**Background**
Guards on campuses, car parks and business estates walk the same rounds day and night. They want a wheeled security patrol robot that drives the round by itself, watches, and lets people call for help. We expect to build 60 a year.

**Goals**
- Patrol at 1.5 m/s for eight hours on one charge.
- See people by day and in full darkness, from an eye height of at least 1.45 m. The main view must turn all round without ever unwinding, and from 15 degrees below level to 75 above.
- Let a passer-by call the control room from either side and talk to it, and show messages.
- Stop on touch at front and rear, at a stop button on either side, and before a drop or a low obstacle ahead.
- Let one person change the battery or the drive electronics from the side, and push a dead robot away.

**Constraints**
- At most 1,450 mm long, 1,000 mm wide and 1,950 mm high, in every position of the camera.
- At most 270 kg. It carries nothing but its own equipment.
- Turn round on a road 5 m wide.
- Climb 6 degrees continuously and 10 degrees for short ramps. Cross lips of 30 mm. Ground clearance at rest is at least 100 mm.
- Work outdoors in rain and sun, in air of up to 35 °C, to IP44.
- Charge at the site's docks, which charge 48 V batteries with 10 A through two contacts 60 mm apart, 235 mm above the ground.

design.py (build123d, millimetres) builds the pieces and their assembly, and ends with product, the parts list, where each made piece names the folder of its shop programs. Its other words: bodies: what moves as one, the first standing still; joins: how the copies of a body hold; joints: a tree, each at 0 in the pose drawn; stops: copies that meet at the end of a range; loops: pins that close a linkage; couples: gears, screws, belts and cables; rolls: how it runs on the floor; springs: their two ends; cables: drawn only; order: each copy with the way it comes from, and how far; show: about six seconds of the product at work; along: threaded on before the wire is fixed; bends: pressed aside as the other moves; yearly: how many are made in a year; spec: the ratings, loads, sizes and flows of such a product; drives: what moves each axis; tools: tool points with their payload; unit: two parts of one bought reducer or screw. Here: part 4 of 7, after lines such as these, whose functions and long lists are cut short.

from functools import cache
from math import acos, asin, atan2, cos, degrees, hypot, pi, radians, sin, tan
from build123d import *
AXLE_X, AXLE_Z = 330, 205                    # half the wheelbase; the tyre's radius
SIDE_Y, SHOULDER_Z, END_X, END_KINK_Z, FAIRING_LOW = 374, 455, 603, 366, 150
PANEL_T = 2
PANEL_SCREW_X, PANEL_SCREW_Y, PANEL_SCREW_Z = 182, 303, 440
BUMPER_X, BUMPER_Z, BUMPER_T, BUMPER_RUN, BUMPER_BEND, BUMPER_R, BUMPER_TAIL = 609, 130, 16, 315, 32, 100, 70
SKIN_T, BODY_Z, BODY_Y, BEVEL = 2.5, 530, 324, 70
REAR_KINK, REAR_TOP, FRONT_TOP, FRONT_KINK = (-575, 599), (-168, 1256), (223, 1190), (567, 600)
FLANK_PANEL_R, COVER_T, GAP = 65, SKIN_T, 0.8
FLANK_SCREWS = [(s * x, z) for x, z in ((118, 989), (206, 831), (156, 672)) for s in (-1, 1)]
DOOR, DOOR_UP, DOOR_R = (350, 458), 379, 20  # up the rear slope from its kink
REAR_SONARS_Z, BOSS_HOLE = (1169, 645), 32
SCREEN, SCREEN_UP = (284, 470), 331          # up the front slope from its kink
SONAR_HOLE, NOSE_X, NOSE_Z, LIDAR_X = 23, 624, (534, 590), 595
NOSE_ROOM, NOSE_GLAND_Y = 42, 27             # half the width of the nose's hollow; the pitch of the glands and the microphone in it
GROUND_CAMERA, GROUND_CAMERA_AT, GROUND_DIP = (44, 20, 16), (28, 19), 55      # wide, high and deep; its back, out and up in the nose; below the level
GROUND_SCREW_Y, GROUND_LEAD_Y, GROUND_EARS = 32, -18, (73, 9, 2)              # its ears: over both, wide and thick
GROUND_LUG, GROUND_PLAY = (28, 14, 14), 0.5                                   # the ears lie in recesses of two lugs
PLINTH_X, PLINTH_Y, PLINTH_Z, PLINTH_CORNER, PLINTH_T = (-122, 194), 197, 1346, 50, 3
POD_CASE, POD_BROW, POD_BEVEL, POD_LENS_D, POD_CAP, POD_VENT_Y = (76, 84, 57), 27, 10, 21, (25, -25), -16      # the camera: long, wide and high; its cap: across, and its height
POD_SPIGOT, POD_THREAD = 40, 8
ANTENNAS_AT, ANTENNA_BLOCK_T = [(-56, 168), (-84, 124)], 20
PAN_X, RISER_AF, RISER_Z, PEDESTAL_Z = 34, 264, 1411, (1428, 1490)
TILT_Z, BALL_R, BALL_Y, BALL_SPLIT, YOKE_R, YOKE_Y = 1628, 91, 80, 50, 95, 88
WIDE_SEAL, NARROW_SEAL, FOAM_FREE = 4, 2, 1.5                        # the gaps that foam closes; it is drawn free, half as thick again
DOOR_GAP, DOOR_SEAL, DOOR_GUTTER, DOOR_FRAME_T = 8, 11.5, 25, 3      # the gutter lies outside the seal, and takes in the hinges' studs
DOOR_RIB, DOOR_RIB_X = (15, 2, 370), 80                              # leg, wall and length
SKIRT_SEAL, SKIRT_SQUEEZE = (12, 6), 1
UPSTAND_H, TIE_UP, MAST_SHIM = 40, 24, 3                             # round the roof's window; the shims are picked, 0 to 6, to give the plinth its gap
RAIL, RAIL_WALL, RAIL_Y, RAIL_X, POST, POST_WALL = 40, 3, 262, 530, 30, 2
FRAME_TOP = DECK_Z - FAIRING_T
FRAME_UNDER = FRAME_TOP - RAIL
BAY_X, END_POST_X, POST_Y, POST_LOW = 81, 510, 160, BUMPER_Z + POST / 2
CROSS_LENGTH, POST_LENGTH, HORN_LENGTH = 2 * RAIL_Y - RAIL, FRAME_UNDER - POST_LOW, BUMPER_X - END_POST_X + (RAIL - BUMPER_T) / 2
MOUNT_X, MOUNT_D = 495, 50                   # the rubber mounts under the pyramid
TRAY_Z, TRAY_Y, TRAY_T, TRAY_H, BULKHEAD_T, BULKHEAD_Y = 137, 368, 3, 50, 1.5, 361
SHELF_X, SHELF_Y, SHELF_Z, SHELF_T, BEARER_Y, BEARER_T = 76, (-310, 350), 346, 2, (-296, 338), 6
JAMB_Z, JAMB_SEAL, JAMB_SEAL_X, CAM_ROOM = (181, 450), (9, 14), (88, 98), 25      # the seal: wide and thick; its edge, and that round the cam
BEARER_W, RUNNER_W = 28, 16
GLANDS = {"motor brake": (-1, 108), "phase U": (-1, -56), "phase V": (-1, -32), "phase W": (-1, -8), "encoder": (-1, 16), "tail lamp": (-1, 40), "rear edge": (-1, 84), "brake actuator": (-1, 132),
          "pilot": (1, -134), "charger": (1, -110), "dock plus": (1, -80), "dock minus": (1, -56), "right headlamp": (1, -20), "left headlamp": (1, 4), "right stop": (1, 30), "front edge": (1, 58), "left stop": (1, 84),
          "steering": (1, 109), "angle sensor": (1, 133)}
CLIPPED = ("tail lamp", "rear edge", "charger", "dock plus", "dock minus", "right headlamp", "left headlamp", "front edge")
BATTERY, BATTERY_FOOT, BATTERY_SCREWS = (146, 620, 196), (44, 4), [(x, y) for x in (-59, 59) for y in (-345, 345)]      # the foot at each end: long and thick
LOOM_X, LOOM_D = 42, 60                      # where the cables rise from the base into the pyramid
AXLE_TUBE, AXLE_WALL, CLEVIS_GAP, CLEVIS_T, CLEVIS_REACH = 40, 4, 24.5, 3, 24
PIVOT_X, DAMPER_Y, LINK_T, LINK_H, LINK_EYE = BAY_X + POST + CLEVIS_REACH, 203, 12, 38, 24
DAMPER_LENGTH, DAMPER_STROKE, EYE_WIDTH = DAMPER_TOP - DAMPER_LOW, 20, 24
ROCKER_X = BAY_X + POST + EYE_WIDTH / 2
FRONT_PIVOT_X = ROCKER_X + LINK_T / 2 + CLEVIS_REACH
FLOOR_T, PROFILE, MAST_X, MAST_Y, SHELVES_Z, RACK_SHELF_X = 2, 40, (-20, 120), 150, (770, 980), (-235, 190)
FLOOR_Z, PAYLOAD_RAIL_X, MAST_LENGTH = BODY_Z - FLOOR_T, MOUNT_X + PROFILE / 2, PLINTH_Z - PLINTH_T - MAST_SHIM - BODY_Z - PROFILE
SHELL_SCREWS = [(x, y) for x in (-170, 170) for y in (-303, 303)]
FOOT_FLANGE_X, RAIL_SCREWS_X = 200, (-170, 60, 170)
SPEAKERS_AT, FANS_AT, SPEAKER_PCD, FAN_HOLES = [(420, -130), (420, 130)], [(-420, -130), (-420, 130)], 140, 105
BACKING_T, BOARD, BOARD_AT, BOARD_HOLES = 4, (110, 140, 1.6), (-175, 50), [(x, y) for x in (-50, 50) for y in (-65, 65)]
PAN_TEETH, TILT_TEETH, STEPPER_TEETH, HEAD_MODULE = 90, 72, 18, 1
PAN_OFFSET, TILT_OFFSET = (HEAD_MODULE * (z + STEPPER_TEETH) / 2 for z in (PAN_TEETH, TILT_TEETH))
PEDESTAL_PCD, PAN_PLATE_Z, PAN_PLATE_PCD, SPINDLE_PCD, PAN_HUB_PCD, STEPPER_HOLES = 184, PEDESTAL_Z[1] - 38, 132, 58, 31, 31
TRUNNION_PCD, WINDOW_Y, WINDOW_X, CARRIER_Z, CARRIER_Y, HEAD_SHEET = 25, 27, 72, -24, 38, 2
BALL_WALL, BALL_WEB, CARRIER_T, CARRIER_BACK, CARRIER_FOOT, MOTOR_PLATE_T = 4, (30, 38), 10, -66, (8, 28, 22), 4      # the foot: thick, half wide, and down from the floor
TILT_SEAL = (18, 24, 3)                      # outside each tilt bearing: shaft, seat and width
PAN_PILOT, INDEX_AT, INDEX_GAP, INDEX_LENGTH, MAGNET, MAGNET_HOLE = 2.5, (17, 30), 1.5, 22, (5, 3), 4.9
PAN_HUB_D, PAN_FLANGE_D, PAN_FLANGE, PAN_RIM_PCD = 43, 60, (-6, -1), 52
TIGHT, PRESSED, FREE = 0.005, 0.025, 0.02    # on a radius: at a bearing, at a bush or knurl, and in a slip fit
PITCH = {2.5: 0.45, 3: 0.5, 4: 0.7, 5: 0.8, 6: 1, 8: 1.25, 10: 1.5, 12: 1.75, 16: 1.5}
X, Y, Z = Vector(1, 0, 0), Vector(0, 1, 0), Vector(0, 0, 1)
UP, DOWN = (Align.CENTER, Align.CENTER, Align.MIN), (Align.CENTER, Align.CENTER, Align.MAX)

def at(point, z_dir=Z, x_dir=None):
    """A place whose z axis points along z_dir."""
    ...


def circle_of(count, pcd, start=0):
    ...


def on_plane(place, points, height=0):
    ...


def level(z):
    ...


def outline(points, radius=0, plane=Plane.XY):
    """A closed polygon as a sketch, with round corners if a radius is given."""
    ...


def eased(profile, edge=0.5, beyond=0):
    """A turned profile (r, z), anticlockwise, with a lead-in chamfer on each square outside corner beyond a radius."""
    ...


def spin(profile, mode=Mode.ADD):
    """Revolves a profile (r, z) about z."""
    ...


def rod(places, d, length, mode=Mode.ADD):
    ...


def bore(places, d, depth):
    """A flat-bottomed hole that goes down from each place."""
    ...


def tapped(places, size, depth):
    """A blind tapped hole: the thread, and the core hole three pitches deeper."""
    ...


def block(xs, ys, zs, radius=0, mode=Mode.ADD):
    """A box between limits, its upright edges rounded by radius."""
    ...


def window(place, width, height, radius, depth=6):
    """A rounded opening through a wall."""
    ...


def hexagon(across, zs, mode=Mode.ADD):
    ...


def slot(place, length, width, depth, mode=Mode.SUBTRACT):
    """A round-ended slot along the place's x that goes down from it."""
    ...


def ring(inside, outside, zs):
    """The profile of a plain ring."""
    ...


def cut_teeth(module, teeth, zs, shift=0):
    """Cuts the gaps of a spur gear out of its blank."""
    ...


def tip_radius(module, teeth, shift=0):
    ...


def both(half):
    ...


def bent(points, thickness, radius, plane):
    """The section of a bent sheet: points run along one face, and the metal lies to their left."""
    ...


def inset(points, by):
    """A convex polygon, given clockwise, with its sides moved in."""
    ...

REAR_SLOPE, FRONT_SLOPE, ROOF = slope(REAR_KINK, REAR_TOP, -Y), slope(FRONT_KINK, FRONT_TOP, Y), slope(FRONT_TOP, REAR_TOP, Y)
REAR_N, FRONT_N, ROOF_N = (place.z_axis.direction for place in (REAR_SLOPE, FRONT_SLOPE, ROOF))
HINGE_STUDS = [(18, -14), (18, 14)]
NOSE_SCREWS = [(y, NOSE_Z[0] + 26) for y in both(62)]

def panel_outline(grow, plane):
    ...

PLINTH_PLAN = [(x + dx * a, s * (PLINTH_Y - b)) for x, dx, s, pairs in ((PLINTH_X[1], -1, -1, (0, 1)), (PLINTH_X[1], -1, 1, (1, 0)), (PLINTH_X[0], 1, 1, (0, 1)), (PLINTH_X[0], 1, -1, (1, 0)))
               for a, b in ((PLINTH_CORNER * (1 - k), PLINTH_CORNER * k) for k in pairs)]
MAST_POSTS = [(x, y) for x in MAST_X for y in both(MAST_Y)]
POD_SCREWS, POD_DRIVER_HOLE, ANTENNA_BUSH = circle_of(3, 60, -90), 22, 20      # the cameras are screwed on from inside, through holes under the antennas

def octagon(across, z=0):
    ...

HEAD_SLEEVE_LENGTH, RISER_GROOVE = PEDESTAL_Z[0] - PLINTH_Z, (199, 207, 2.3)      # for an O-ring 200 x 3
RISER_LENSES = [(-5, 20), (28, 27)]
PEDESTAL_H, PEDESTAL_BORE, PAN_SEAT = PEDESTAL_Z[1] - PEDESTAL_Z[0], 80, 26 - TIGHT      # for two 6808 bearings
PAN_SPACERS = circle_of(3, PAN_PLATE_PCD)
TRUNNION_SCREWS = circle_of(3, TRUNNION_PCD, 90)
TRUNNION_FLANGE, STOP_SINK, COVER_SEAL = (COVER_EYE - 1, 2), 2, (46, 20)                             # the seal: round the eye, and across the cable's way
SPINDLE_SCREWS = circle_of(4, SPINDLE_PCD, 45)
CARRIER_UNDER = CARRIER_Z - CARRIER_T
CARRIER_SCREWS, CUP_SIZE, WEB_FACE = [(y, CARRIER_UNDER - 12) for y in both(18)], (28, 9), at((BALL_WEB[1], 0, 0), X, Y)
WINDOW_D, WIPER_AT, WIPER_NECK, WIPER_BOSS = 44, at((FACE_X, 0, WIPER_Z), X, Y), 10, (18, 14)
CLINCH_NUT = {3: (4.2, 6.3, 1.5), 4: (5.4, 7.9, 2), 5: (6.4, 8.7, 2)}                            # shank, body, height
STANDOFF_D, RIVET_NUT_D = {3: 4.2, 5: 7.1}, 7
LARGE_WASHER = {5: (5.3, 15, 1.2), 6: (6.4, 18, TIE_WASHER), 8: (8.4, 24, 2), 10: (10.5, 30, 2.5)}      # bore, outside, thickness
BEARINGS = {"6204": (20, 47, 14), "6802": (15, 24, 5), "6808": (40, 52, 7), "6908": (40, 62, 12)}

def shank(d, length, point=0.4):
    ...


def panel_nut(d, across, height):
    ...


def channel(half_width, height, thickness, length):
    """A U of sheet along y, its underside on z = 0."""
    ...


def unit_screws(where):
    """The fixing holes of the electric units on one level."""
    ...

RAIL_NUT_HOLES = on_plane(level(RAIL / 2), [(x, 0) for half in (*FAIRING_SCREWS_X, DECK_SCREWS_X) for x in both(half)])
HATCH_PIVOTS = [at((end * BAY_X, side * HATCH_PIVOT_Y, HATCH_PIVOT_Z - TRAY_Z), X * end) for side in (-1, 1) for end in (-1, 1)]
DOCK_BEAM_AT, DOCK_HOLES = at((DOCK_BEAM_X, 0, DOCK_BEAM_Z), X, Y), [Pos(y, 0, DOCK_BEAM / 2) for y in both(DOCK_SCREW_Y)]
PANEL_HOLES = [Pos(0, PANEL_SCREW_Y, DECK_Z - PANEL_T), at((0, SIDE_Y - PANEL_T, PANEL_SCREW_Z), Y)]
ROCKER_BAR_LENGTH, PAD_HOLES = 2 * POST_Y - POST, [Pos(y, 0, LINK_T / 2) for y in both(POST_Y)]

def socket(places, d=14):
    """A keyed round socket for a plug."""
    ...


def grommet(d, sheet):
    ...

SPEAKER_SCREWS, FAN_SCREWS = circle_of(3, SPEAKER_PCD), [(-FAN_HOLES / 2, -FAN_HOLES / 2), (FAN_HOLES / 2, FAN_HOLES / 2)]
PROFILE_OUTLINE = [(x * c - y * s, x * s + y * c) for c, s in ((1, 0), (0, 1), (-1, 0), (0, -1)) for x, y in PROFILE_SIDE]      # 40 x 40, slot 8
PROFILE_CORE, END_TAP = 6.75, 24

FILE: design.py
def profile(length, tapped_ends=True):
    """Slotted profile along x, about its middle."""
    extrude(outline(PROFILE_OUTLINE, plane=Plane.YZ), length / 2, both=True)
    bore(profile_ends(length)[:1], PROFILE_CORE, length)
    if tapped_ends:
        bore(profile_ends(length), 8, END_TAP)


def profile_ends(length):
    return [at((x, 0, 0), (x, 0, 0)) for x in both(length / 2)]


PAYLOAD_MOUNT_HOLES = [Pos(x, 0, PROFILE / 2) for x in both(MOUNT_X)]
PAYLOAD_CROSS_HOLES = [at((x, PROFILE / 2, 0), Y) for x in MAST_X]
PAYLOAD_TAPS = [at((x, 0, -PROFILE / 2), -Z) for x in RAIL_SCREWS_X]      # the floor hangs on these beside the shell's feet
MAST_FOOT_HOLES = [Pos(x, 0, PROFILE / 2) for x in both(MAST_Y)]
MAST_MIDDLE, SHELF_SCREW_DOWN = BODY_Z + PROFILE + MAST_LENGTH / 2, 17
MAST_TAPS = [at((z - SHELF_SCREW_DOWN - MAST_MIDDLE, PROFILE / 2, 0), Y) for z in SHELVES_Z]


@cache
def make_payload_rail():
    with BuildPart() as p:
        profile(2 * PAYLOAD_RAIL_X, False)
        bore(PAYLOAD_MOUNT_HOLES, 10.5, PROFILE)
        bore(PAYLOAD_CROSS_HOLES, 8.5, PROFILE)
        bore(PAYLOAD_TAPS, 6, PROFILE)
    return p.part


@cache
def make_mast_foot():
    with BuildPart() as p:
        profile(CROSS_LENGTH)
        bore(MAST_FOOT_HOLES, 8.5, PROFILE)
    return p.part


@cache
def make_mast_post():
    with BuildPart() as p:
        profile(MAST_LENGTH)
        bore(MAST_TAPS, 6, PROFILE)
    return p.part


@cache
def make_slot_nut():
    """z = 0 is the profile's face, and x runs along its slot."""
    half = [(3.9, -2), (3.9, -4.5), (6.8, -4.5), (6.8, -6.5), (3.5, -10)]
    with BuildPart() as p:
        extrude(outline([*half, *[(-y, z) for y, z in half[::-1]]], plane=Plane.YZ), 11, both=True)
        bore([level(0)], 6, 10)
    return p.part


@cache
def make_mast_shim():
    with BuildPart() as p:
        spin(ring(8.5, 36, (0, MAST_SHIM)))
    return p.part


MOUNTS = [(x, y) for x in both(MOUNT_X) for y in both(RAIL_Y)]
RAIL_SCREWS = [(x, y) for x in RAIL_SCREWS_X for y in both(RAIL_Y)]
FLOOR_STUDS = unit_screws("floor") + [(x + u, y + v) for spots, screws in ((SPEAKERS_AT, SPEAKER_SCREWS), (FANS_AT, FAN_SCREWS)) for x, y in spots for u, v in screws]


@cache
def make_floor():
    """The speakers sound, and the fans draw their air, through slots to the gap over the base."""
    half = [(FRONT_KINK[0] - 6, BODY_Y - 42), (FRONT_KINK[0] - 48, BODY_Y - 6), (REAR_KINK[0] + 48, BODY_Y - 6), (REAR_KINK[0] + 6, BODY_Y - 42)]
    with BuildPart() as p:
        extrude(outline([*half, *[(x, -y) for x, y in half[::-1]]]), -FLOOR_T)
        for x, y in SPEAKERS_AT + FANS_AT:
            for k in range(-3, 4):
                slot(Pos(x, y + 14 * k), 108 - 4.5 * k * k, 8, FLOOR_T)
        for spots, d in ((MOUNTS, 11), (MAST_POSTS, 9), (RAIL_SCREWS, 6.6), (SHELL_SCREWS, 5.5), (FLOOR_STUDS, 4), ([(LOOM_X, 0)], LOOM_D)):
            bore(on_plane(level(0), spots), d, FLOOR_T)
    return p.part


def skirt_seal(kink, normal):
    """Stuck on the floor's edge from one foot flange round to the other, and drawn free: the skin squeezes its overhang of 4.5 to 3.5. Built toward +x."""
    x, rise = abs(kink[0]), normal.Z * (kink[1] - BODY_Z)
    half = [(0, BODY_Y), (x - (BEVEL - rise) / abs(normal.X), BODY_Y), (x, BODY_Y - BEVEL + rise)]
    skin = [*half, *[(u, -v) for u, v in half[::-1]]]
    with BuildPart() as p:
        for inward, mode in ((SKIN_T - SKIRT_SQUEEZE, Mode.ADD), (SKIN_T - SKIRT_SQUEEZE + SKIRT_SEAL[0], Mode.SUBTRACT)):
            extrude(outline(inset(skin, inward)), SKIRT_SEAL[1], mode=mode)
        split(bisect_by=Plane.YZ.offset(FOOT_FLANGE_X))
    return p.part


@cache
def make_front_skirt_seal():
    return skirt_seal(FRONT_KINK, FRONT_N)


@cache
def make_rear_skirt_seal():
    return skirt_seal(REAR_KINK, REAR_N)


SHELF_HALF = MAST_Y - PROFILE / 2
BOARD_POSTS = [(BOARD_AT[0] + x, BOARD_AT[1] + y) for x, y in BOARD_HOLES]


def rack_shelf(where):
    """Its top lies on z = 0."""
    extrude(bent([(SHELF_HALF, -30), (SHELF_HALF, 0), (-SHELF_HALF, 0), (-SHELF_HALF, -30)], SHELF_T, SHELF_T, Plane.YZ.offset(RACK_SHELF_X[0])), RACK_SHELF_X[1] - RACK_SHELF_X[0], dir=X)
    bore([at((x, SHELF_HALF, -SHELF_SCREW_DOWN), Y) for x in MAST_X], 6.6, 2 * SHELF_HALF)
    bore(on_plane(level(0), unit_screws(where)), 4, SHELF_T)


@cache
def make_lower_shelf():
    with BuildPart() as p:
        rack_shelf("lower")
    return p.part


@cache
def make_upper_shelf():
    with BuildPart() as p:
        rack_shelf("upper")
        bore(on_plane(level(0), BOARD_POSTS), 4.2, SHELF_T)
    return p.part


# ================================================================ what the pyramid carries
FRAME_DEPTH, SEAL_BAND = COVER_T + WIDE_SEAL, 10                       # a spacer sets each frame back, so that the foam has room


def panel_ring(outward, inward, zs):
    for grow, mode in ((outward, Mode.ADD), (-inward, Mode.SUBTRACT)):
        extrude(panel_outline(grow, Plane.XY.offset(zs[0])), zs[1] - zs[0], mode=mode)


@cache
def make_panel_spacer():
    """Welded behind the flank's opening"""
    with BuildPart() as p:
        panel_ring(10, -GAP, (0, WIDE_SEAL))
    return p.part


@cache
def make_panel_frame():
    """Its standoffs carry the panel, and set the foam's squeeze"""
    with BuildPart() as p:
        panel_ring(6, 30, (-BACKING_T, 0))
        bore(on_plane(level(0), FLANK_SCREWS), STANDOFF_D[5], BACKING_T)
    return p.part


@cache
def make_panel_gasket():
    with BuildPart() as p:
        panel_ring(0, SEAL_BAND, (0, FOAM_FREE * WIDE_SEAL))
    return p.part


@cache
def make_capped_screw():
    with BuildPart() as p:
        shank(5, 10)
        rod([level(0)], 16, 5.5)
        fillet(p.edges().group_by(Axis.Z)[-1], 5)
    return p.part


def door_ring(outward, inward, zs):
    for grow, mode in ((outward, Mode.ADD), (-inward, Mode.SUBTRACT)):
        block(both(DOOR[0] / 2 + grow), both(DOOR[1] / 2 + grow), zs, DOOR_R + (grow if grow > 0 else grow + DOOR_GUTTER), mode)


@cache
def make_door_spacer():
    """Welded behind the door's opening"""
    with BuildPart() as p:
        door_ring(9, -GAP, (0, DOOR_GAP))
    return p.part


@cache
def make_door_frame():
    """The floor of the gutter, which spills over the sill before it fills to the seal. The cams catch behind it"""
    with BuildPart() as p:
        door_ring(5, DOOR_GUTTER + SEAL_BAND + 1, (-DOOR_FRAME_T, 0))
    return p.part


@cache
def make_door_gasket():
    """Soft sponge, drawn free about the middle of its gap: the door squeezes it by 3.5, with 180 N in all, and by 2 where the welded frame lies 1.5 low."""
    with BuildPart() as p:
        door_ring(-DOOR_GUTTER, DOOR_GUTTER + SEAL_BAND, ((DOOR_GAP - DOOR_SEAL) / 2, (DOOR_GAP + DOOR_SEAL) / 2))
    return p.part


@cache
def make_door_rib():
    """An angle, bonded behind the door, that holds its ends down on the seal"""
    leg, wall, length = DOOR_RIB
    with BuildPart() as p:
        extrude(outline([(0, 0), (leg, 0), (leg, wall), (wall, wall), (wall, leg), (0, leg)]), length / 2, both=True)
    return p.part


HINGE_UP, HINGE_HALF = 4.5, 22


def hinge_leaf(side, knuckles):
    """The pin runs along y over the door's edge."""
    block(sorted((side * 4.8, side * 25)), both(HINGE_HALF), (0, 3), 2)
    for low, high in knuckles:
        rod([at((0, low, HINGE_UP), Y)], 8.6, high - low)
        block(sorted((side * 1, side * 8)), (low, high), (0.5, 3))
    rod([Pos(side * x, y, -9) for x, y in HINGE_STUDS], 4, 9)


@cache
def make_fixed_leaf():
    with BuildPart() as p:
        hinge_leaf(-1, [(-HINGE_HALF, -9.1), (9.1, HINGE_HALF)])
        rod([at((0, -HINGE_HALF, HINGE_UP), Y)], 4, 2 * HINGE_HALF)
    return p.part


@cache
def make_door_leaf():
    with BuildPart() as p:
        hinge_leaf(1, [both(9)])
        rod([at((0, -HINGE_HALF, HINGE_UP), Y)], 4.1, 2 * HINGE_HALF, Mode.SUBTRACT)
    return p.part


@cache
def make_door_pull():
    with BuildPart() as p:
        block(both(11), both(43), (0, 1.2), 10)
        block(both(8), both(40), (-13, 0), 7.5)
        block(both(6.8), both(38.5), (-11.8, 2), 6.3, Mode.SUBTRACT)
    return p.part


@cache
def make_sonar_sleeve():
    """Drawn free; its barb springs out behind the sheet."""
    r = SONAR_HOLE / 2 + 0.3
    with BuildPart() as p:
        spin([(7.75, -12), (r - 1.3, -12), (r + 0.5, -4), (r + 0.5, -SKIN_T - 0.5), (r, -SKIN_T), (r, 0), (14, 0), (14, 1.5), (12, 3), (7.75, 3)])
    return p.part


@cache
def make_sonar():
    with BuildPart() as p:
        spin(eased(ring(0, 16, (-17, 2.5))))
    return p.part


SLOPE_LEAN = REAR_N.get_angle(-X)
SONAR_BOSSES = [(22, 22, 20), (30, 19, 21)]                            # radius at the root and at the face, and how far the face stands out


def boss_face(k):
    """The upright face of a rear sonar's boss, seen from the slope."""
    return Rot(SLOPE_LEAN, 0, 0) * level(SONAR_BOSSES[k][2])


def sonar_boss(k):
    root, tip, out = SONAR_BOSSES[k]
    with BuildPart() as p:
        with Locations(boss_face(k)):
            if root == tip:
                Cylinder(tip, 2 * out + 10, align=DOWN)
            else:
                Cone(root, tip, 2 * out + 10, align=DOWN)
        split(bisect_by=Plane.XY)
        rod([level(-2 * SKIN_T)], BOSS_HOLE - 0.4, 2 * SKIN_T)
        bore([boss_face(k)], SONAR_HOLE, 13)
        bore([boss_face(k)], 17, 18)
        bore([level(9)], 14, 15)
    return p.part


@cache
def make_upper_sonar_boss():
    return sonar_boss(0)


@cache
def make_lower_sonar_boss():
    return sonar_boss(1)


SCREEN_DEPTH, SCREEN_CLAMPS, CLAMP_SCREWS_X = 40, 150, 100
SCREEN_SOCKETS = [at((x, 0, -SCREEN_DEPTH), -Z) for x in both(20)]


@cache
def make_screen():
    """18.5 inch open-frame display (active area 230 x 410) behind toughened glass."""
    with BuildPart() as p:
        block(both(SCREEN[0] / 2), both(SCREEN[1] / 2), (0, 4), 6)
        chamfer(p.edges().group_by(Axis.Z)[-1], 1)
        block(both(SCREEN[0] / 2 - 12), both(SCREEN[1] / 2 - 12), (-SCREEN_DEPTH, 0), 5)
        rod([Pos(x, y, -SCREEN_DEPTH) for x in both(CLAMP_SCREWS_X) for y in both(SCREEN_CLAMPS)], 4, 10, Mode.SUBTRACT)
        socket(SCREEN_SOCKETS)
    return p.part


@cache
def make_screen_gasket():
    with BuildPart() as p:
        block(both(SCREEN[0] / 2), both(SCREEN[1] / 2), (0, FOAM_FREE * NARROW_SEAL), 6)
        window(level(0), SCREEN[0] - 2 * SEAL_BAND, SCREEN[1] - 2 * SEAL_BAND, 4)
    return p.part


@cache
def make_screen_clamp():
    """Its legs bear on the inside of the shell, and set the foam's squeeze"""
    with BuildPart() as p:
        channel(SCREEN[0] / 2, SCREEN_DEPTH - NARROW_SEAL - SKIN_T + SHELF_T, SHELF_T, 50)
        bore([Pos(x, 0, SHELF_T) for x in both(CLAMP_SCREWS_X)], 4.5, SHELF_T)
    return p.part


NOSE_H, NOSE_OUT, LIDAR_OUT = NOSE_Z[1] - NOSE_Z[0], NOSE_X - FRONT_KINK[0], LIDAR_X - FRONT_KINK[0]
LIDAR_SCREWS = [(LIDAR_OUT, y) for y in both(18)]
NOSE_HOLES = [at((0, y, z - NOSE_Z[0]), -X) for y, z in NOSE_SCREWS]
GROUND_SEAT = at((GROUND_CAMERA_AT[0], 0, GROUND_CAMERA_AT[1]), X.rotate(Axis.Y, GROUND_DIP), Y)
GROUND_SCREWS = [(y, 0) for y in both(GROUND_SCREW_Y)]


@cache
def make_nose():
    """Carries the lidar on the front skirt; the microphone listens through its slots, and the ground camera looks out of its open underside."""
    plan = [(0, -86), (NOSE_OUT - 14, -62), (NOSE_OUT, -36), (NOSE_OUT, 36), (NOSE_OUT - 14, 62), (0, 86)]
    with BuildPart() as p:
        extrude(outline(plan), NOSE_H)
        fillet(p.edges().filter_by(Axis.Z).filter_by(lambda e: e.center().X > 1), 18)
        chamfer([e for e in p.edges().group_by(Axis.Z)[-1] if e.center().X > 1], 2)
        block((-10, NOSE_OUT - 4), both(NOSE_ROOM), (0, NOSE_H - 4), 8, Mode.SUBTRACT)
        long, wide, thick = GROUND_EARS
        with Locations(*(GROUND_SEAT * Pos(y, 0, thick) for y in both(NOSE_ROOM))):
            Box(*GROUND_LUG, align=DOWN)
        slot(GROUND_SEAT * level(thick), long + GROUND_PLAY, wide + GROUND_PLAY, thick)
        bore(on_plane(GROUND_SEAT, GROUND_SCREWS), 2.3, GROUND_LUG[2])
        for y in (-16, 0, 16):
            slot(at((NOSE_OUT, y, NOSE_H / 2 - 2), X, Z), 32, 5, 5)
        bore(NOSE_HOLES, 3.4, 15)
        bore(on_plane(level(NOSE_H), LIDAR_SCREWS), 3.4, 4)
        bore([Pos(LIDAR_OUT, 0, NOSE_H)], 16, 4)
    return p.part


@cache
def make_microphone():
    with BuildPart() as p:
        spin(eased([(0, -14), (6, -14), (6, 0), (8, 0), (8, 8), (0, 8)]))
        bore([level(8)], 10, 1)
    return p.part


@cache
def make_lidar():
    with BuildPart() as p:
        rod([level(0)], 54, 9)
        rod([level(9)], 48, 24)
        fillet(p.edges().group_by(Axis.Z)[-1], 21)
        rod([level(-10)], 12, 10)
        rod([Pos(0, y) for _, y in LIDAR_SCREWS], 3, 8, Mode.SUBTRACT)
    return p.part


@cache
def make_ground_camera():
    """Looks along z, at the ground from the bumper onward: it finds drops, and what lies below the lidar's view"""
    wide, high, deep = GROUND_CAMERA
    with BuildPart() as p:
        block(both(wide / 2), both(high / 2), (0, deep), 3)
        slot(level(GROUND_EARS[2]), *GROUND_EARS, Mode.ADD)
        bore(on_plane(level(GROUND_EARS[2]), GROUND_SCREWS), 3.3, GROUND_EARS[2])
        slot(level(deep), wide - 12, high - 8, 0.5)
    return p.part

# ================================================================ what the mast carries
@cache
def make_plinth_gasket():
    """Built in the roof's plane; the plinth's wall stands on the middle of its band."""
    def plan(inward):
        corners = inset(PLINTH_PLAN[::-1], inward)
        return [tuple((ROOF.inverse() * Pos(x, y, FRONT_TOP[1] + (FRONT_TOP[0] - x) * ROOF_N.X / ROOF_N.Z)).position)[:2] for x, y in corners]

    with BuildPart() as p:
        extrude(outline(plan((PLINTH_T - SEAL_BAND) / 2)), FOAM_FREE * WIDE_SEAL)
        extrude(outline(plan((PLINTH_T + SEAL_BAND) / 2)), FOAM_FREE * WIDE_SEAL, mode=Mode.SUBTRACT)
    return p.part


@cache
def make_riser_gasket():
    with BuildPart() as p:
        extrude(octagon(RISER_AF), FOAM_FREE * NARROW_SEAL)
        extrude(octagon(RISER_AF - 12), FOAM_FREE * NARROW_SEAL, mode=Mode.SUBTRACT)
    return p.part


HEAD_SLEEVE = eased(ring(7, 10, (0, HEAD_SLEEVE_LENGTH)), 0.3, 4)


@cache
def make_head_sleeve():
    """The head's bolts clamp through these, and not through the plastic"""
    with BuildPart() as p:
        spin(HEAD_SLEEVE)
    return p.part


BLOCK_SCREW, ANTENNA_STUD = (-104, 124), 30                           # the stud ends in its plug under the lid


@cache
def make_antenna_block():
    """Built as it lies on the left; turned over, it serves on the right."""
    with BuildPart() as p:
        extrude(outline([(-120, 108), (-72, 108), (-52, 136), (4, 136), (4, 191), (-74, 191), (-120, 145)], 4), ANTENNA_BLOCK_T / 2, both=True)
        top = level(ANTENNA_BLOCK_T / 2)
        for spots, d in ((ANTENNAS_AT, 12), ([(MAST_X[0], MAST_Y)], 9), ([BLOCK_SCREW], 6)):
            bore(on_plane(top, spots), d, ANTENNA_BLOCK_T)
    return p.part


@cache
def make_rod_antenna():
    with BuildPart() as p:
        spin([(0, -ANTENNA_STUD), (6, -ANTENNA_STUD), (6, 0), (11, 0), (11, 26), (10, 28), (10, 198), (11.5, 199), (11.5, 217), (10, 219), (0, 219)])
    return p.part


GNSS_SEAL_T = 4


@cache
def make_satellite_antenna():
    with BuildPart() as p:
        with BuildSketch(Plane.XZ):
            with BuildLine():
                Polyline((0, 30), (0, -16), (7.94, -16), (7.94, 0), (76, 0), (76, 6), (73, 9))      # 5/8-11 stud
                ThreePointArc((73, 9), (38, 24.6), (0, 30))
            make_face()
        revolve(axis=Axis.Z)
    return p.part


@cache
def make_antenna_seal():
    with BuildPart() as p:
        spin(ring(110, 154, (0, GNSS_SEAL_T + 1)))                    # drawn free
    return p.part


@cache
def make_antenna_nut():
    """Its knurled shank is pressed into the wing's lid"""
    with BuildPart() as p:
        hexagon(24, (0, 6))
        spin(eased(ring(0, ANTENNA_BUSH + 2 * PRESSED, (-PANEL_T, 1)), 0.4))
        bore([level(6)], 15.88, 6 + PANEL_T)
    return p.part


POD_LENS, POD_VENT = at((0, POD_CASE[1] / 2, -POD_BROW), (0, 1, -1), X) * Pos(0, 20), at((0, POD_VENT_Y, -POD_CASE[2]), -Z)


@cache
def make_pod_camera():
    """Hangs under the pod; y points outward."""
    with BuildPart() as p:
        Box(*POD_CASE, align=DOWN)
        chamfer(p.edges().filter_by(Axis.Y).group_by(Axis.Z)[0], POD_BEVEL)
        split(bisect_by=Plane(POD_LENS), keep=Keep.BOTTOM)
        bore([POD_LENS], POD_LENS_D, 4)
        rod([at((0, -POD_CASE[1] / 2, POD_CAP[1]), -Y)], POD_CAP[0], 3)        # the cap of its card slot
        spin([(0, 0), (POD_SPIGOT / 2, 0), (POD_SPIGOT / 2, PANEL_T), (POD_SPIGOT / 2 - 1, PANEL_T + 1), (0, PANEL_T + 1)])
        bore(on_plane(level(0), POD_SCREWS), 4, POD_THREAD + 3)
        bore([POD_VENT], 12, POD_THREAD + 1)
        socket([level(0)])
    return p.part


@cache
def make_pod_vent():
    """The camera's breather: a hexagon, and a domed cap with four ports over its membrane."""
    with BuildPart() as p:
        shank(12, POD_THREAD)
        hexagon(22, (0, 5))
        spin([(0, 5), (7, 5), (7, 9), (5.5, 11), (0, 11.5)])
        bore([at((x, y, 7), (x, y, 0)) for x, y in circle_of(4, 14)], 2.5, 2)
    return p.part


@cache
def make_pod_lens():
    with BuildPart() as p:
        spin([(0, -4), (POD_LENS_D / 2 - FREE, -4), (POD_LENS_D / 2 - FREE, 0), (7, 1.5), (0, 2)])
    return p.part


# ================================================================ inside the camera head
PAN_TOP, PAN_LOW = PEDESTAL_Z[1], PEDESTAL_Z[1] - 18                   # the faces of the two bearings
SPINDLE_END = PAN_LOW - PAN_TOP - PAN_PILOT + 0.8                      # its end centres the hub, and stays clear of its floor
SPINDLE = eased([(11, SPINDLE_END), (20 + TIGHT, SPINDLE_END), (20 + TIGHT, 0), (21.8, 0), (21.8, 2), (35, 2), (35, 9), (11, 9)])
PAN_HUB_SCREWS, PAN_GEAR_SCREWS = circle_of(4, PAN_HUB_PCD), circle_of(4, PAN_RIM_PCD, 45)


@cache
def make_pan_spindle():
    with BuildPart() as p:
        spin(SPINDLE)
        bore(on_plane(level(9), SPINDLE_SCREWS), 4.5, 7)
        rod(on_plane(level(2), SPINDLE_SCREWS), 9, 3.5, Mode.SUBTRACT)
        tapped(on_plane(at((0, 0, SPINDLE_END), -Z, X), PAN_HUB_SCREWS), 3, 9)
    return p.part


PAN_FACE, PAN_TIP, PAN_BORE = (-10, -2), tip_radius(HEAD_MODULE, PAN_TEETH), 17
PAN_GEAR = eased([(PAN_HUB_D / 2, PAN_FACE[0]), (PAN_TIP, PAN_FACE[0]), (PAN_TIP, PAN_FACE[1]), (PAN_FLANGE_D / 2 + 0.3, PAN_FACE[1]), (PAN_FLANGE_D / 2 + 0.3, PAN_FLANGE[0]), (PAN_HUB_D / 2, PAN_FLANGE[0])], 0.4)
PAN_HUB = eased([(PAN_BORE / 2, PAN_FACE[0]), (PAN_HUB_D / 2 - FREE, PAN_FACE[0]), (PAN_HUB_D / 2 - FREE, PAN_FLANGE[0]), (PAN_FLANGE_D / 2, PAN_FLANGE[0]), (PAN_FLANGE_D / 2, PAN_FLANGE[1]),
                 (21.8, PAN_FLANGE[1]), (21.8, 0), (20 + FREE, 0), (20 + FREE, -PAN_PILOT), (PAN_BORE / 2, -PAN_PILOT)], 0.3)
RACE_SPACER = eased(ring(40.2, 43.6, (0, PAN_TOP - PAN_LOW - 2 * BEARINGS["6808"][2])), 0.3)
MAGNET_SEAT, MAGNET_PILOT = at((*INDEX_AT, PAN_FACE[0]), -Z), (4.7, MAGNET[1] + 1)      # the pilot gives the reamer room


@cache
def make_race_spacer():
    """Between the inner rings, so that the hub's screws don't load the balls. It is matched to the pedestal's shoulder, less the two bearings' end play."""
    with BuildPart() as p:
        spin(RACE_SPACER)
    return p.part


@cache
def make_pan_hub():
    """Clamps the inner rings and their spacer against the spindle's shoulder, metal on metal, and carries the gear."""
    with BuildPart() as p:
        spin(PAN_HUB)
        bore(on_plane(level(0), PAN_HUB_SCREWS), 3.4, 10)
        bore(on_plane(level(0), PAN_GEAR_SCREWS), 3, 10)
    return p.part


@cache
def make_pan_gear():
    with BuildPart() as p:
        spin(PAN_GEAR)
        cut_teeth(HEAD_MODULE, PAN_TEETH, PAN_FACE)
        bore(on_plane(level(0), PAN_GEAR_SCREWS), 3.4, 10)
        bore([MAGNET_SEAT], MAGNET_HOLE, MAGNET[1])
        bore([MAGNET_SEAT], *MAGNET_PILOT)
    return p.part


@cache
def make_index_magnet():
    with BuildPart() as p:
        spin(eased(ring(0, MAGNET[0] - 2 * TIGHT, (-MAGNET[1], 0)), 0.3))
    return p.part


@cache
def make_index_switch():
    """Finds the pan's zero at each start."""
    with BuildPart() as p:
        shank(5, INDEX_LENGTH)
    return p.part


STEPPER_SCREWS = [(x, y) for x in both(STEPPER_HOLES / 2) for y in both(STEPPER_HOLES / 2)]     # NEMA 17
SLIP_RING_SCREWS, STEPPER_PILOT = circle_of(3, 35), 22
STEPPER_SOCKETS = [at((x, y, -42), -Z) for x in both(9) for y in both(9)]      # supply, bus in, bus on, index switch


def stepper_holes(place, depth):
    bore([place], STEPPER_PILOT + 0.1, depth)
    bore(on_plane(place, STEPPER_SCREWS), 3.4, depth)


@cache
def make_pan_plate():
    """Its rim centres it in the pedestal's bore."""
    top = level(HEAD_SHEET)
    with BuildPart() as p:
        rod([level(0)], 2 * PEDESTAL_BORE - 0.2, HEAD_SHEET)
        bore([top * Pos(*INDEX_AT)], CLINCH_NUT[5][0], HEAD_SHEET)
        stepper_holes(top * Pos(-PAN_OFFSET, 0), HEAD_SHEET)
        bore([top], 14, HEAD_SHEET)
        bore(on_plane(top, SLIP_RING_SCREWS), CLINCH_NUT[3][0], HEAD_SHEET)
        bore(on_plane(top, PAN_SPACERS), 4.5, HEAD_SHEET)
    return p.part


PLATE_SPACER = eased(ring(4.5, 9, (0, PAN_LOW - PAN_PLATE_Z - HEAD_SHEET)), 0.3, 3)


@cache
def make_plate_spacer():
    with BuildPart() as p:
        spin(PLATE_SPACER)
    return p.part


@cache
def make_stepper():
    """Its face lies on z = 0; the driver and the encoder are in its back."""
    with BuildPart() as p:
        block(both(21), both(21), (-42, 0))
        chamfer(p.edges().filter_by(Axis.Z), 3.5)
        rod([level(0)], STEPPER_PILOT, 1.8)
        spin([(0, 2), (0, -28), (11.3, -28), (11.3, -6), (2.55, -6), (2.55, 2)], Mode.SUBTRACT)
        bore(on_plane(level(0), STEPPER_SCREWS), 3, 5.5)
        socket(STEPPER_SOCKETS, 10)
    return p.part


@cache
def make_stepper_rotor():
    with BuildPart() as p:
        spin([(0, -27.9), (11, -27.9), (11, -6.1), (2.49, -6.1), (2.49, 17.5), (2.1, 18), (0, 18)])
        block((2, 5), both(3), (2.5, 18), mode=Mode.SUBTRACT)
    return p.part


STEPPER_FACE, STEPPER_TIP, STEPPER_SET_Z = (9.5, 18), tip_radius(HEAD_MODULE, STEPPER_TEETH), 6
STEPPER_PINION = eased([(2.5, 3), (7, 3), (7, STEPPER_FACE[0]), (STEPPER_TIP, STEPPER_FACE[0]), (STEPPER_TIP, STEPPER_FACE[1]), (2.5, STEPPER_FACE[1])], 0.3, 3)


@cache
def make_stepper_pinion():
    with BuildPart() as p:
        spin(STEPPER_PINION)
        cut_teeth(HEAD_MODULE, STEPPER_TEETH, STEPPER_FACE)
        bore([at((7, 0, STEPPER_SET_Z), X)], 3, 7)
    return p.part


@cache
def make_slip_ring():
    with BuildPart() as p:
        spin([(0, -42), (11, -42), (11, -3), (22, -3), (22, 0), (6.05, 0), (6.05, -34), (0, -34)])
        bore(on_plane(level(0), SLIP_RING_SCREWS), 3.4, 3)
    return p.part


@cache
def make_slip_ring_rotor():
    with BuildPart() as p:
        spin(eased(ring(0, 12, (-33.9, PAN_LOW - PAN_PLATE_Z))))
    return p.part


@cache
def make_rotor_grommet():
    """Grips the slip ring's rotor, and lets it find its own centre."""
    return grommet(PAN_BORE, -PAN_FACE[0] - PAN_PILOT)


@cache
def make_pan_seal():
    """Drawn free: it is stretched onto the turret, and its lip presses on the pedestal."""
    with BuildPart() as p:
        spin([(41, 8), (41, 3), (48, -0.8), (49.5, -0.8), (45, 4), (47, 4), (47, 8)])
    return p.part


TILT_GEAR_Y, TRUNNION_WAY, TILT_SET_Y = 42, at((0, -9, -3.5), -Y), 45
TRUNNION_SHOULDER, CUP_SEAT = BALL_Y - YOKE_Y - TILT_SEAL[2], TILT_SEAL[2] + BEARINGS["6802"][2]
TRUNNION_JOURNAL = (TRUNNION_SHOULDER - 6, TRUNNION_SHOULDER)        # the cable's trunnion is pressed into its bearing; the gear's slides in, 15 g6
TRUNNION_HEAD = [(8.95, TRUNNION_SHOULDER), (8.95, 0), (TRUNNION_FLANGE[0] / 2, 0), (TRUNNION_FLANGE[0] / 2, TRUNNION_FLANGE[1]), (0, TRUNNION_FLANGE[1])]
CABLE_TRUNNION = eased([(4.5, TRUNNION_JOURNAL[0]), *((7.5 + TIGHT, z) for z in TRUNNION_JOURNAL), *TRUNNION_HEAD, (0, 0), (4.5, 0)], 0.4, 5)
GEAR_LOCK = at((-7.5, 0, TILT_SET_Y - YOKE_Y), -X)
GEAR_TRUNNION = eased([(0, TILT_GEAR_Y - YOKE_Y - 1), (7.5 - FREE, TILT_GEAR_Y - YOKE_Y - 1), (7.5 - FREE, TRUNNION_JOURNAL[0] - 0.5), *((7.5 - TIGHT, z) for z in TRUNNION_JOURNAL), *TRUNNION_HEAD], 0.4)


@cache
def make_cable_trunnion():
    """Hollow for the ball's lead, which is threaded through it on the bench before its contacts go into their plugs, and then stays with it.
    The inner plug goes ahead through the bearing, and the lead lies down in the arm's channel."""
    with BuildPart() as p:
        spin(CABLE_TRUNNION)
        bore([TRUNNION_WAY], 6, 9)
        bore(on_plane(level(TRUNNION_FLANGE[1]), TRUNNION_SCREWS), 3.4, TRUNNION_FLANGE[1])
    return p.part


@cache
def make_gear_trunnion():
    """Holds the tilt gear still, by a screw across its hub."""
    with BuildPart() as p:
        spin(GEAR_TRUNNION)
        bore(on_plane(level(TRUNNION_FLANGE[1]), TRUNNION_SCREWS), 3.4, TRUNNION_FLANGE[1])
        bore([GEAR_LOCK], 3, 15)
    return p.part


@cache
def make_trunnion_bush():
    with BuildPart() as p:
        spin(ring(4.8, 6.4, (-5, -0.8)))
    return p.part


@cache
def make_trunnion_liner():
    """Lines the bore in which the cable twists as the ball tilts."""
    with BuildPart() as p:
        spin(ring(7.5, 9.4, (0, 10)))
    return p.part


BEARING_CUP = eased([(r, -z) for r, z in ((10, CUP_SIZE[1]), (CUP_SIZE[0] / 2, CUP_SIZE[1]), (CUP_SIZE[0] / 2, 0), (12 - TIGHT, 0), (12 - TIGHT, CUP_SEAT), (10, CUP_SEAT))], 0.3)      # seat for a 6802 and its seal


@cache
def make_bearing_cup():
    """Both are bonded into the shell on one mandrel."""
    with BuildPart() as p:
        spin(BEARING_CUP)
    return p.part


@cache
def make_tilt_seal():
    """Built from the cup's mouth inward, and drawn free: its lip and its rubber skin both press. The lip faces the rain, with grease behind it."""
    lip, skin, width = TILT_SEAL[0] / 2 - 0.3, TILT_SEAL[1] / 2 + 0.15, TILT_SEAL[2]
    with BuildPart() as p:
        spin([(lip + 1, -width), (skin, -width), (skin, 0), (skin - 1.2, 0), (skin - 1.5, -1.5), (lip + 1, 0), (lip, 0), (lip, -0.8)])
    return p.part


@cache
def make_face_gasket():
    """Built on the ball's split."""
    outside = (BALL_R ** 2 - BALL_SPLIT ** 2) ** 0.5
    with BuildPart() as p:
        spin(ring(2 * (outside - 5), 2 * (outside - 0.5), (0, FOAM_FREE * NARROW_SEAL)))
    return p.part


TILT_FACE, TILT_TIP = (6, 13), tip_radius(HEAD_MODULE, TILT_TEETH)
TILT_GEAR = eased([(7.5, 0), (13, 0), (13, TILT_FACE[0]), (TILT_TIP, TILT_FACE[0]), (TILT_TIP, TILT_FACE[1]), (7.5, TILT_FACE[1])], 0.4)


@cache
def make_tilt_gear():
    with BuildPart() as p:
        spin(TILT_GEAR)
        cut_teeth(HEAD_MODULE, TILT_TEETH, TILT_FACE)
        bore([at((13, 0, TILT_SET_Y - TILT_GEAR_Y), X)], 3.1, 13)
    return p.part


TILT_STEPPER = at((-TILT_OFFSET, CARRIER_Y, 0), Y, X)
ZOOM_SCREWS, THERMAL_SCREWS = [(x, -WINDOW_Y) for x in (-8, 22)], [(x, WINDOW_Y - 3) for x in (8, 26)]
ZOOM_TOP, CAMERA_BOARD_SCREWS = 26, [(-13, -WINDOW_Y + 16), (21, -WINDOW_Y - 16)]
CAMERA_SOCKETS = [Pos(x, y - WINDOW_Y, ZOOM_TOP + 2) for x, y in ((-12, -14), (-12, 0), (20, 0), (6, 14), (20, 14))]      # slip ring, tilt motor, zoom camera, thermal camera, wiper


CARRIER_FRONT, CAMERA_SINK = BALL_WEB[1] + CARRIER_FOOT[0], 4
CARRIER_PLAN = [(CARRIER_BACK, -10), (-26, -48), (CARRIER_FRONT, -48), (CARRIER_FRONT, CARRIER_Y), (CARRIER_BACK, CARRIER_Y)]
MOTOR_PLATE_SCREWS = [at((x - TILT_OFFSET, CARRIER_Y, CARRIER_Z - CARRIER_T / 2), Y, X) for x in both(12)]


@cache
def make_camera_carrier():
    """A thick floor that leads the cameras' heat into the shell. It lies on the edge of the shell's web, and its foot on the web's face, both with heat paste."""
    with BuildPart() as p:
        extrude(outline(CARRIER_PLAN, plane=Plane.XY.offset(CARRIER_UNDER)), CARRIER_T, dir=Z)
        block((BALL_WEB[1], CARRIER_FRONT), both(CARRIER_FOOT[1]), (CARRIER_UNDER - CARRIER_FOOT[2], CARRIER_UNDER))
        rod(on_plane(WEB_FACE, CARRIER_SCREWS), 5.5, CARRIER_FOOT[0], Mode.SUBTRACT)
        bore(on_plane(level(CARRIER_Z), ZOOM_SCREWS + THERMAL_SCREWS), 3.4, CARRIER_T)
        rod(on_plane(level(CARRIER_UNDER), ZOOM_SCREWS + THERMAL_SCREWS), 6.5, CAMERA_SINK, Mode.SUBTRACT)
        tapped(MOTOR_PLATE_SCREWS, 4, 10)
    return p.part


@cache
def make_tilt_motor_plate():
    """Built on the motor's face. Its two slots set the mesh."""
    with BuildPart() as p:
        block(both(20.5), (-21, 1 - CARRIER_UNDER), (0, MOTOR_PLATE_T), 4)
        stepper_holes(level(MOTOR_PLATE_T), MOTOR_PLATE_T)
        for screw in MOTOR_PLATE_SCREWS:
            slot(TILT_STEPPER.inverse() * screw * level(MOTOR_PLATE_T), 6, 4.5, MOTOR_PLATE_T)
    return p.part


@cache
def make_zoom_camera():
    with BuildPart() as p:
        block((-20, 48), (-WINDOW_Y - 22, -WINDOW_Y + 22), (CARRIER_Z, ZOOM_TOP), 2)
        rod([at((48, -WINDOW_Y, 0), X)], 36, 19)
        bore([at((67, -WINDOW_Y, 0), X)], 31, 3)
        rod(on_plane(level(CARRIER_Z), ZOOM_SCREWS), 3, 6, Mode.SUBTRACT)
        bore(on_plane(level(ZOOM_TOP), CAMERA_BOARD_SCREWS), 3, 6)
    return p.part


@cache
def make_camera_board():
    with BuildPart() as p:
        block((-18, 26), (-WINDOW_Y - 21, -WINDOW_Y + 21), (ZOOM_TOP, ZOOM_TOP + 2), 2)
        block((-5, 13), (-WINDOW_Y - 14, -WINDOW_Y + 6), (ZOOM_TOP, ZOOM_TOP + 8))
        socket(CAMERA_SOCKETS, 8)
        bore(on_plane(level(ZOOM_TOP + 2), CAMERA_BOARD_SCREWS), 3.4, 2)
    return p.part


@cache
def make_thermal_camera():
    with BuildPart() as p:
        block((2, 40), (WINDOW_Y - 16, WINDOW_Y + 13), (CARRIER_Z, 15), 2)
        rod([at((40, WINDOW_Y, 0), X)], 26, 27)
        bore([at((67, WINDOW_Y, 0), X)], 21, 3)
        rod(on_plane(level(CARRIER_Z), THERMAL_SCREWS), 3, 6, Mode.SUBTRACT)
    return p.part


@cache
def make_window():
    with BuildPart() as p:
        rod([level(0)], WINDOW_D, 3)
    return p.part


@cache
def make_wiper_motor():
    """Behind the ball's face, on a threaded neck with a shaft seal"""
    wall = -WIPER_BOSS[1]
    with BuildPart() as p:
        spin([(0, wall - 32), (8, wall - 32), (8, wall), (WIPER_NECK / 2, wall), (WIPER_NECK / 2, 4), (2.05, 4), (2.05, wall - 2), (5, wall - 2), (5, wall - 8), (0, wall - 8)])
    return p.part


def wiper_shaft(grow, length):
    rod([level(0)], 4 + grow, length)
    block((1.5 + grow / 2, 3), both(3), (5, length), mode=Mode.SUBTRACT)


@cache
def make_wiper_shaft():
    wall = -WIPER_BOSS[1]
    with BuildPart() as p:
        wiper_shaft(0, 15)
        spin([(0, wall - 7.9), (4.9, wall - 7.9), (4.9, wall - 2.1), (2, wall - 2.1), (2, 0), (0, 0)])
    return p.part


@cache
def make_wiper_nut():
    return panel_nut(WIPER_NECK, 13, 2.5)


BLADE = (-81, -37)                                                    # below the wiper's shaft; it spans the zoom camera's window


@cache
def make_wiper():
    """Parked between the windows; the lever of its spring stands forward."""
    with BuildPart() as p:
        spin(eased(ring(0, 12, (5, 24))))
        extrude(outline([(-3, 22), (4, 22), (18, 64), (11, 64)], 1, Plane.YZ), 3, both=True)
        block(both(2), (sum(BLADE) / 2 - 3, 0), (7, 10))
        block(both(2), BLADE, (4, 7))
        with BuildPart(mode=Mode.SUBTRACT):
            wiper_shaft(-2 * PRESSED, 15)
    return p.part


@cache
def make_wiper_blade():
    """Drawn free: its lip presses on the glass."""
    with BuildPart() as p:
        extrude(outline([(-0.4, -0.3), (0.4, -0.3), (1.8, 4), (-1.8, 4)], plane=Plane.XZ.offset(-BLADE[0])), BLADE[1] - BLADE[0], dir=Y)
    return p.part


FRONT_CAMERA_SCREWS = [at((RISER_AF / 2 - 14, y, (RISER_Z - PLINTH_Z) / 2 + z), -X) for y, z in ((-24, 18), (44, -22))]


@cache
def make_front_camera():
    back = RISER_AF / 2 - 14
    middle = (RISER_Z - PLINTH_Z) / 2
    with BuildPart() as p:
        block((back - 3, back), (-30, 50), (middle - 27, middle + 24))
        block((back - 22, back), (-16, 36), (middle - 15, middle + 15), 2)
        for y, d in RISER_LENSES:
            rod([at((back, y, middle), X)], d, 15)
            bore([at((back + 15, y, middle), X)], d - 5, 2)
        bore([place * level(3) for place in FRONT_CAMERA_SCREWS], 3.3, 3)
    return p.part


# ================================================================ where each piece sits, what it is, and what it moves with
# Screws without a lock nut go in with medium thread locker. Those that pass a sealed wall have sealant under the head.
PLACES, PIECES, BODIES, JOINS = {}, {}, {"chassis": []}, []
S235, S355, C45, CASE_STEEL, SHEET_STEEL = "mild steel S235", "structural steel S355", "steel C45", "case-hardening steel 16MnCr5", "steel DC01"
SHEET_ALU, BAR_ALU, PROFILE_ALU, CAST_ALU = "aluminium 5052-H32", "aluminium 6061-T6", "aluminium 6063-T6", "aluminium A356"
WHITE, BLACK, ZINC_PLATE, RUBBER, FOAM = "#f2f3f5 paint", "black paint", "zinc steel", "black rubber", "#d8dadd rubber"


def listed(name, places, on, words):
    """on: one body, or several that share the copies evenly."""
    PLACES[name], PIECES[name] = places, words
    bodies = [on] if isinstance(on, str) else on
    for k in range(len(places)):
        BODIES.setdefault(bodies[k * len(bodies) // len(places)], []).append(f"{name}-{k + 1}")


def made(name, material, finish, places, on="chassis", **words):
    listed(name, places, on, {"folder": name.lower().replace(" ", "_"), "material": material, "finish": finish, **words})


def bought(name, sold_as, places, on="chassis", **words):
    listed(name, places, on, {"bought": sold_as, **words})


def unit(name, sold_as, finish, grams, places, on="chassis", **words):
    bought(name, sold_as, places, on, finish=finish, grams=grams, **words)


def washers(name, d, places):
    """Lists large washers, and gives the places of the heads on them."""
    _, outside, thickness = LARGE_WASHER[d]
    unit(name, f"ISO7093 M{d}", ZINC_PLATE, round(0.0055 * outside ** 2 * thickness, 1), places, material="steel")
    return each(places, level(thickness))


def bearing(name, number, places, inner_on, outer_on):
    for part, on, grams in (("inner", inner_on, 0.35), ("outer", outer_on, 0.65)):
        catalogue = {"6808": 33, "6908": 112}.get(number)
        words = {"finish": "steel", "material": "bearing steel 100Cr6", "grams": round(grams * catalogue)} if catalogue else {}
        bought(f"{name} {part} ring", f"ball bearing {number}-2RS" if catalogue else f"BEARING {number}", places, on, **words)


def threads(male, d, places, length, pitch=None):
    """Threads that go down from places."""
    return [{"male": male, "d": d, "pitch": pitch or PITCH[d], "from": rounded(p.position), "to": rounded((p * level(-length)).position)} for p in places]


def rounded(vector):
    return [round(c, 4) + 0.0 for c in vector]


def copies(name, *numbers):
    return [f"{name}-{n}" for n in numbers or range(1, len(PLACES[name]) + 1)]


def join(how, these, those):
    """Joins copies in their order; the longer list shares the shorter one's copies evenly."""
    these, those = (copies(c) if isinstance(c, str) else c for c in (these, those))
    count = max(len(these), len(those))
    JOINS.extend([these[k * len(these) // count], those[k * len(those) // count], how] for k in range(count))


def each(places, *within):
    return [place * inner for place in places for inner in within]


FLIP, HALF_TURN, HOME = Rot(180, 0, 0), Rot(0, 0, 180), [Pos()]
SIDES = ENDS = (-1, 1)                                                 # right before left, rear before front
CORNERS = [(end, side) for end in ENDS for side in SIDES]
BOTH_WAYS = [HALF_TURN, Pos()]

# ---------------------------------------------------------------- chassis frame: MIG-welded, then powder-coated
CROSS_X = [end * x for end in ENDS for x in (END_POST_X, AXLE_X, BAY_X + RAIL / 2)[::-end]]
made("Rail", S235, BLACK, [Pos(0, y, FRAME_TOP - RAIL / 2) for y in both(RAIL_Y)])
made("Cross member", S235, BLACK, [at((x, 0, FRAME_TOP - RAIL / 2), Z, Y) for x in CROSS_X])
made("Post", S235, BLACK, [at((x, y, POST_LOW + POST_LENGTH / 2), X, Z) for x in both(BAY_X + POST / 2) for y in both(POST_Y)])
made("End post", S235, BLACK, [at((x, y, POST_LOW + POST_LENGTH / 2), X, Z) for x in both(END_POST_X) for y in both(POST_Y)])
made("Horn", S235, BLACK, [Pos(end * (END_POST_X + (HORN_LENGTH - RAIL) / 2), side * POST_Y, BUMPER_Z) for end, side in CORNERS])
made("Bumper carrier", S355, BLACK, each(BOTH_WAYS, Pos(BUMPER_X, 0, BUMPER_Z)))
made("Battery tray", S235, BLACK, [level(TRAY_Z)])
made("Sill", S235, BLACK, each(BOTH_WAYS, level(TRAY_Z)))
made("Rear bulkhead", SHEET_STEEL, BLACK, HOME)
made("Front bulkhead", SHEET_STEEL, BLACK, HOME)
JAMBS, JAMB_SEALS = ([at((0, side * y, 0), Y * -end, X * end) for end, side in CORNERS] for y in (BULKHEAD_Y - BULKHEAD_T / 2, SIDE_Y - 0.3 - JAMB_SEAL[1] / 2))
made("Jamb", SHEET_STEEL, BLACK, JAMBS)
unit("Jamb seal", "self-adhesive EPDM sponge strip 9 x 14", RUBBER, 5, JAMB_SEALS, material="foam")
unit("Tray lip", "self-adhesive EPDM lip seal, 1.5 thick", RUBBER, 10, BOTH_WAYS, material="rubber EPDM")
made("Dock beam", S235, BLACK, [DOCK_BEAM_AT])
made("Shelf bearer", S235, BLACK, [Pos(0, y, SHELF_Z) for y in BEARER_Y])
made("Shelf runner", S235, BLACK, [Pos(x, 0, SHELF_Z) for x in both(BAY_X - BULKHEAD_T - RUNNER_W / 2)])
made("Rocker bar", S235, BLACK, [at((BAY_X + POST, 0, AXLE_Z), X, Y)])
made("Panel bracket", S235, BLACK, each(BOTH_WAYS, *(Pos(x, 0) for x in both(PANEL_SCREW_X))))
PIVOTS_X = {-1: -PIVOT_X, 1: FRONT_PIVOT_X}
CLEVISES = [at((PIVOTS_X[end] - end * CLEVIS_REACH, side * POST_Y, AXLE_Z), X * end, Y.cross(X * end)) for end, side in CORNERS]
CLEVISES += [at((end * AXLE_X, side * DAMPER_Y, z), way, Y.cross(way)) for z, way in ((FRAME_UNDER, -Z), (AXLE_Z + AXLE_TUBE / 2, Z)) for end, side in CORNERS]
AXLES = ["rear axle", "front axle"]
CLEVIS_BODIES = ["chassis", "rocker", "chassis", "chassis", *AXLES]
made("Clevis", S235, BLACK, CLEVISES, CLEVIS_BODIES)
for rail in copies("Rail"):
    join("weld", "Cross member", [rail])
join("weld", "Post", copies("Cross member", 3, 4))
join("weld", "End post", copies("Cross member", 1, 6))
join("weld", "Horn", "End post")
join("weld", "Horn", "Bumper carrier")
join("weld", "Battery tray", "Post")
join("weld", "Rocker bar", copies("Post", 3, 4))
join("weld", "Sill", "Battery tray")
BULKHEADS = ["Rear bulkhead-1", "Front bulkhead-1"]
join("weld", BULKHEADS, "Post")
join("weld", "Jamb", BULKHEADS)
join("glue", "Jamb seal", "Jamb")
join("glue", "Tray lip", "Battery tray")
join("weld", "Dock beam", copies("End post", 3, 4))
join("weld", "Shelf runner", BULKHEADS)
for wall in BULKHEADS:
    join("weld", "Shelf bearer", [wall])
join("weld", "Panel bracket", "Rail")
join("weld", copies("Clevis", 1, 2), copies("Post", 1, 2))
join("weld", copies("Clevis", 5, 6, 7, 8), copies("Cross member", 2, 5))
CLIP_SEATS = [at((end * AXLE_X, y, FRAME_UNDER), Z, X * end) for end, y in map(GLANDS.get, CLIPPED)]
unit("Rivet nut", "blind rivet nut M5 x 12, small head", ZINC_PLATE, 1.6, each(PLACES["Rail"], *RAIL_NUT_HOLES) + each(CLIP_SEATS, FLIP) + each([DOCK_BEAM_AT], *DOCK_HOLES), material="steel", threads=threads(False, 5, [level(-5)], 7))
bought("Bracket nut", "CLINCH M5", each(PLACES["Panel bracket"], *(hole * FLIP * level(3) for hole in PANEL_HOLES)))
bought("Pivot nut", "CLINCH M5", each([level(TRAY_Z)], *(hole * FLIP * level(TRAY_T) for hole in HATCH_PIVOTS)))
bought("Battery nut", "CLINCH M5", on_plane(level(TRAY_Z) * FLIP, BATTERY_SCREWS))
join("crimp", "Rivet nut", [rail for rail in copies("Rail") for _ in RAIL_NUT_HOLES] + copies("Cross member", *(5 if seat.position.X > 0 else 2 for seat in CLIP_SEATS)) + copies("Dock beam") * len(DOCK_HOLES))
join("press", "Bracket nut", "Panel bracket")
join("press", "Pivot nut", "Battery tray")
join("press", "Battery nut", "Battery tray")

# ---------------------------------------------------------------- suspension
CORNER_NAMES = [f"{side} {end}" for end in ("rear", "front") for side in ("right", "left")]
EYES = [((clevis * level(CLEVIS_REACH)).position, side) for clevis, side in zip(CLEVISES, SIDES * 6)]
DAMPERS, COIL_OVER = [Pos(eye) for eye, _ in EYES[8:]], "coil-over damper, 175 between ball eyes, 40 stroke, 20 N/mm, with bump rubber"
LINKS, ROCKER_AT = [at(eye, Y * side, X * end) for (eye, _), (end, side) in zip(EYES, CORNERS)], at((ROCKER_X, 0, AXLE_Z), -X, Y)
LINK_BODIES, DAMPER_BODIES, DAMPER_RODS = [AXLES[end > 0] for end, _ in CORNERS], [f"{c} damper" for c in CORNER_NAMES], [f"{c} damper rod" for c in CORNER_NAMES]
made("Trailing link", S235, BLACK, LINKS[:2], "rear axle")
made("Front link", S235, BLACK, LINKS[2:], "front axle")
made("Rocker", S355, BLACK, [ROCKER_AT], "rocker")
unit("Slide pad", "acetal slide button 28 x 5.8, stem 8", "white plastic", 6, each([ROCKER_AT], *PAD_HOLES), "rocker", material="acetal (POM)")
unit("Pivot bush", "polyurethane top-hat bush 14 x 24 x 12", "#b0281e plastic", 7, each([*LINKS, ROCKER_AT], Pos(), FLIP), [*LINK_BODIES, "rocker"], material="TPU")
unit("Pivot sleeve", "bush sleeve 10 x 14 x 24", ZINC_PLATE, 14, [*LINKS, ROCKER_AT], [*LINK_BODIES, "chassis"], material="steel")
bought("Rocker bolt", "ISO4017 M10x45", washers("Rocker washer", 10, [ROCKER_AT * FLIP * level(EYE_WIDTH / 2)]))
unit("Damper body", COIL_OVER, BLACK, 400, DAMPERS, DAMPER_BODIES, material="steel")
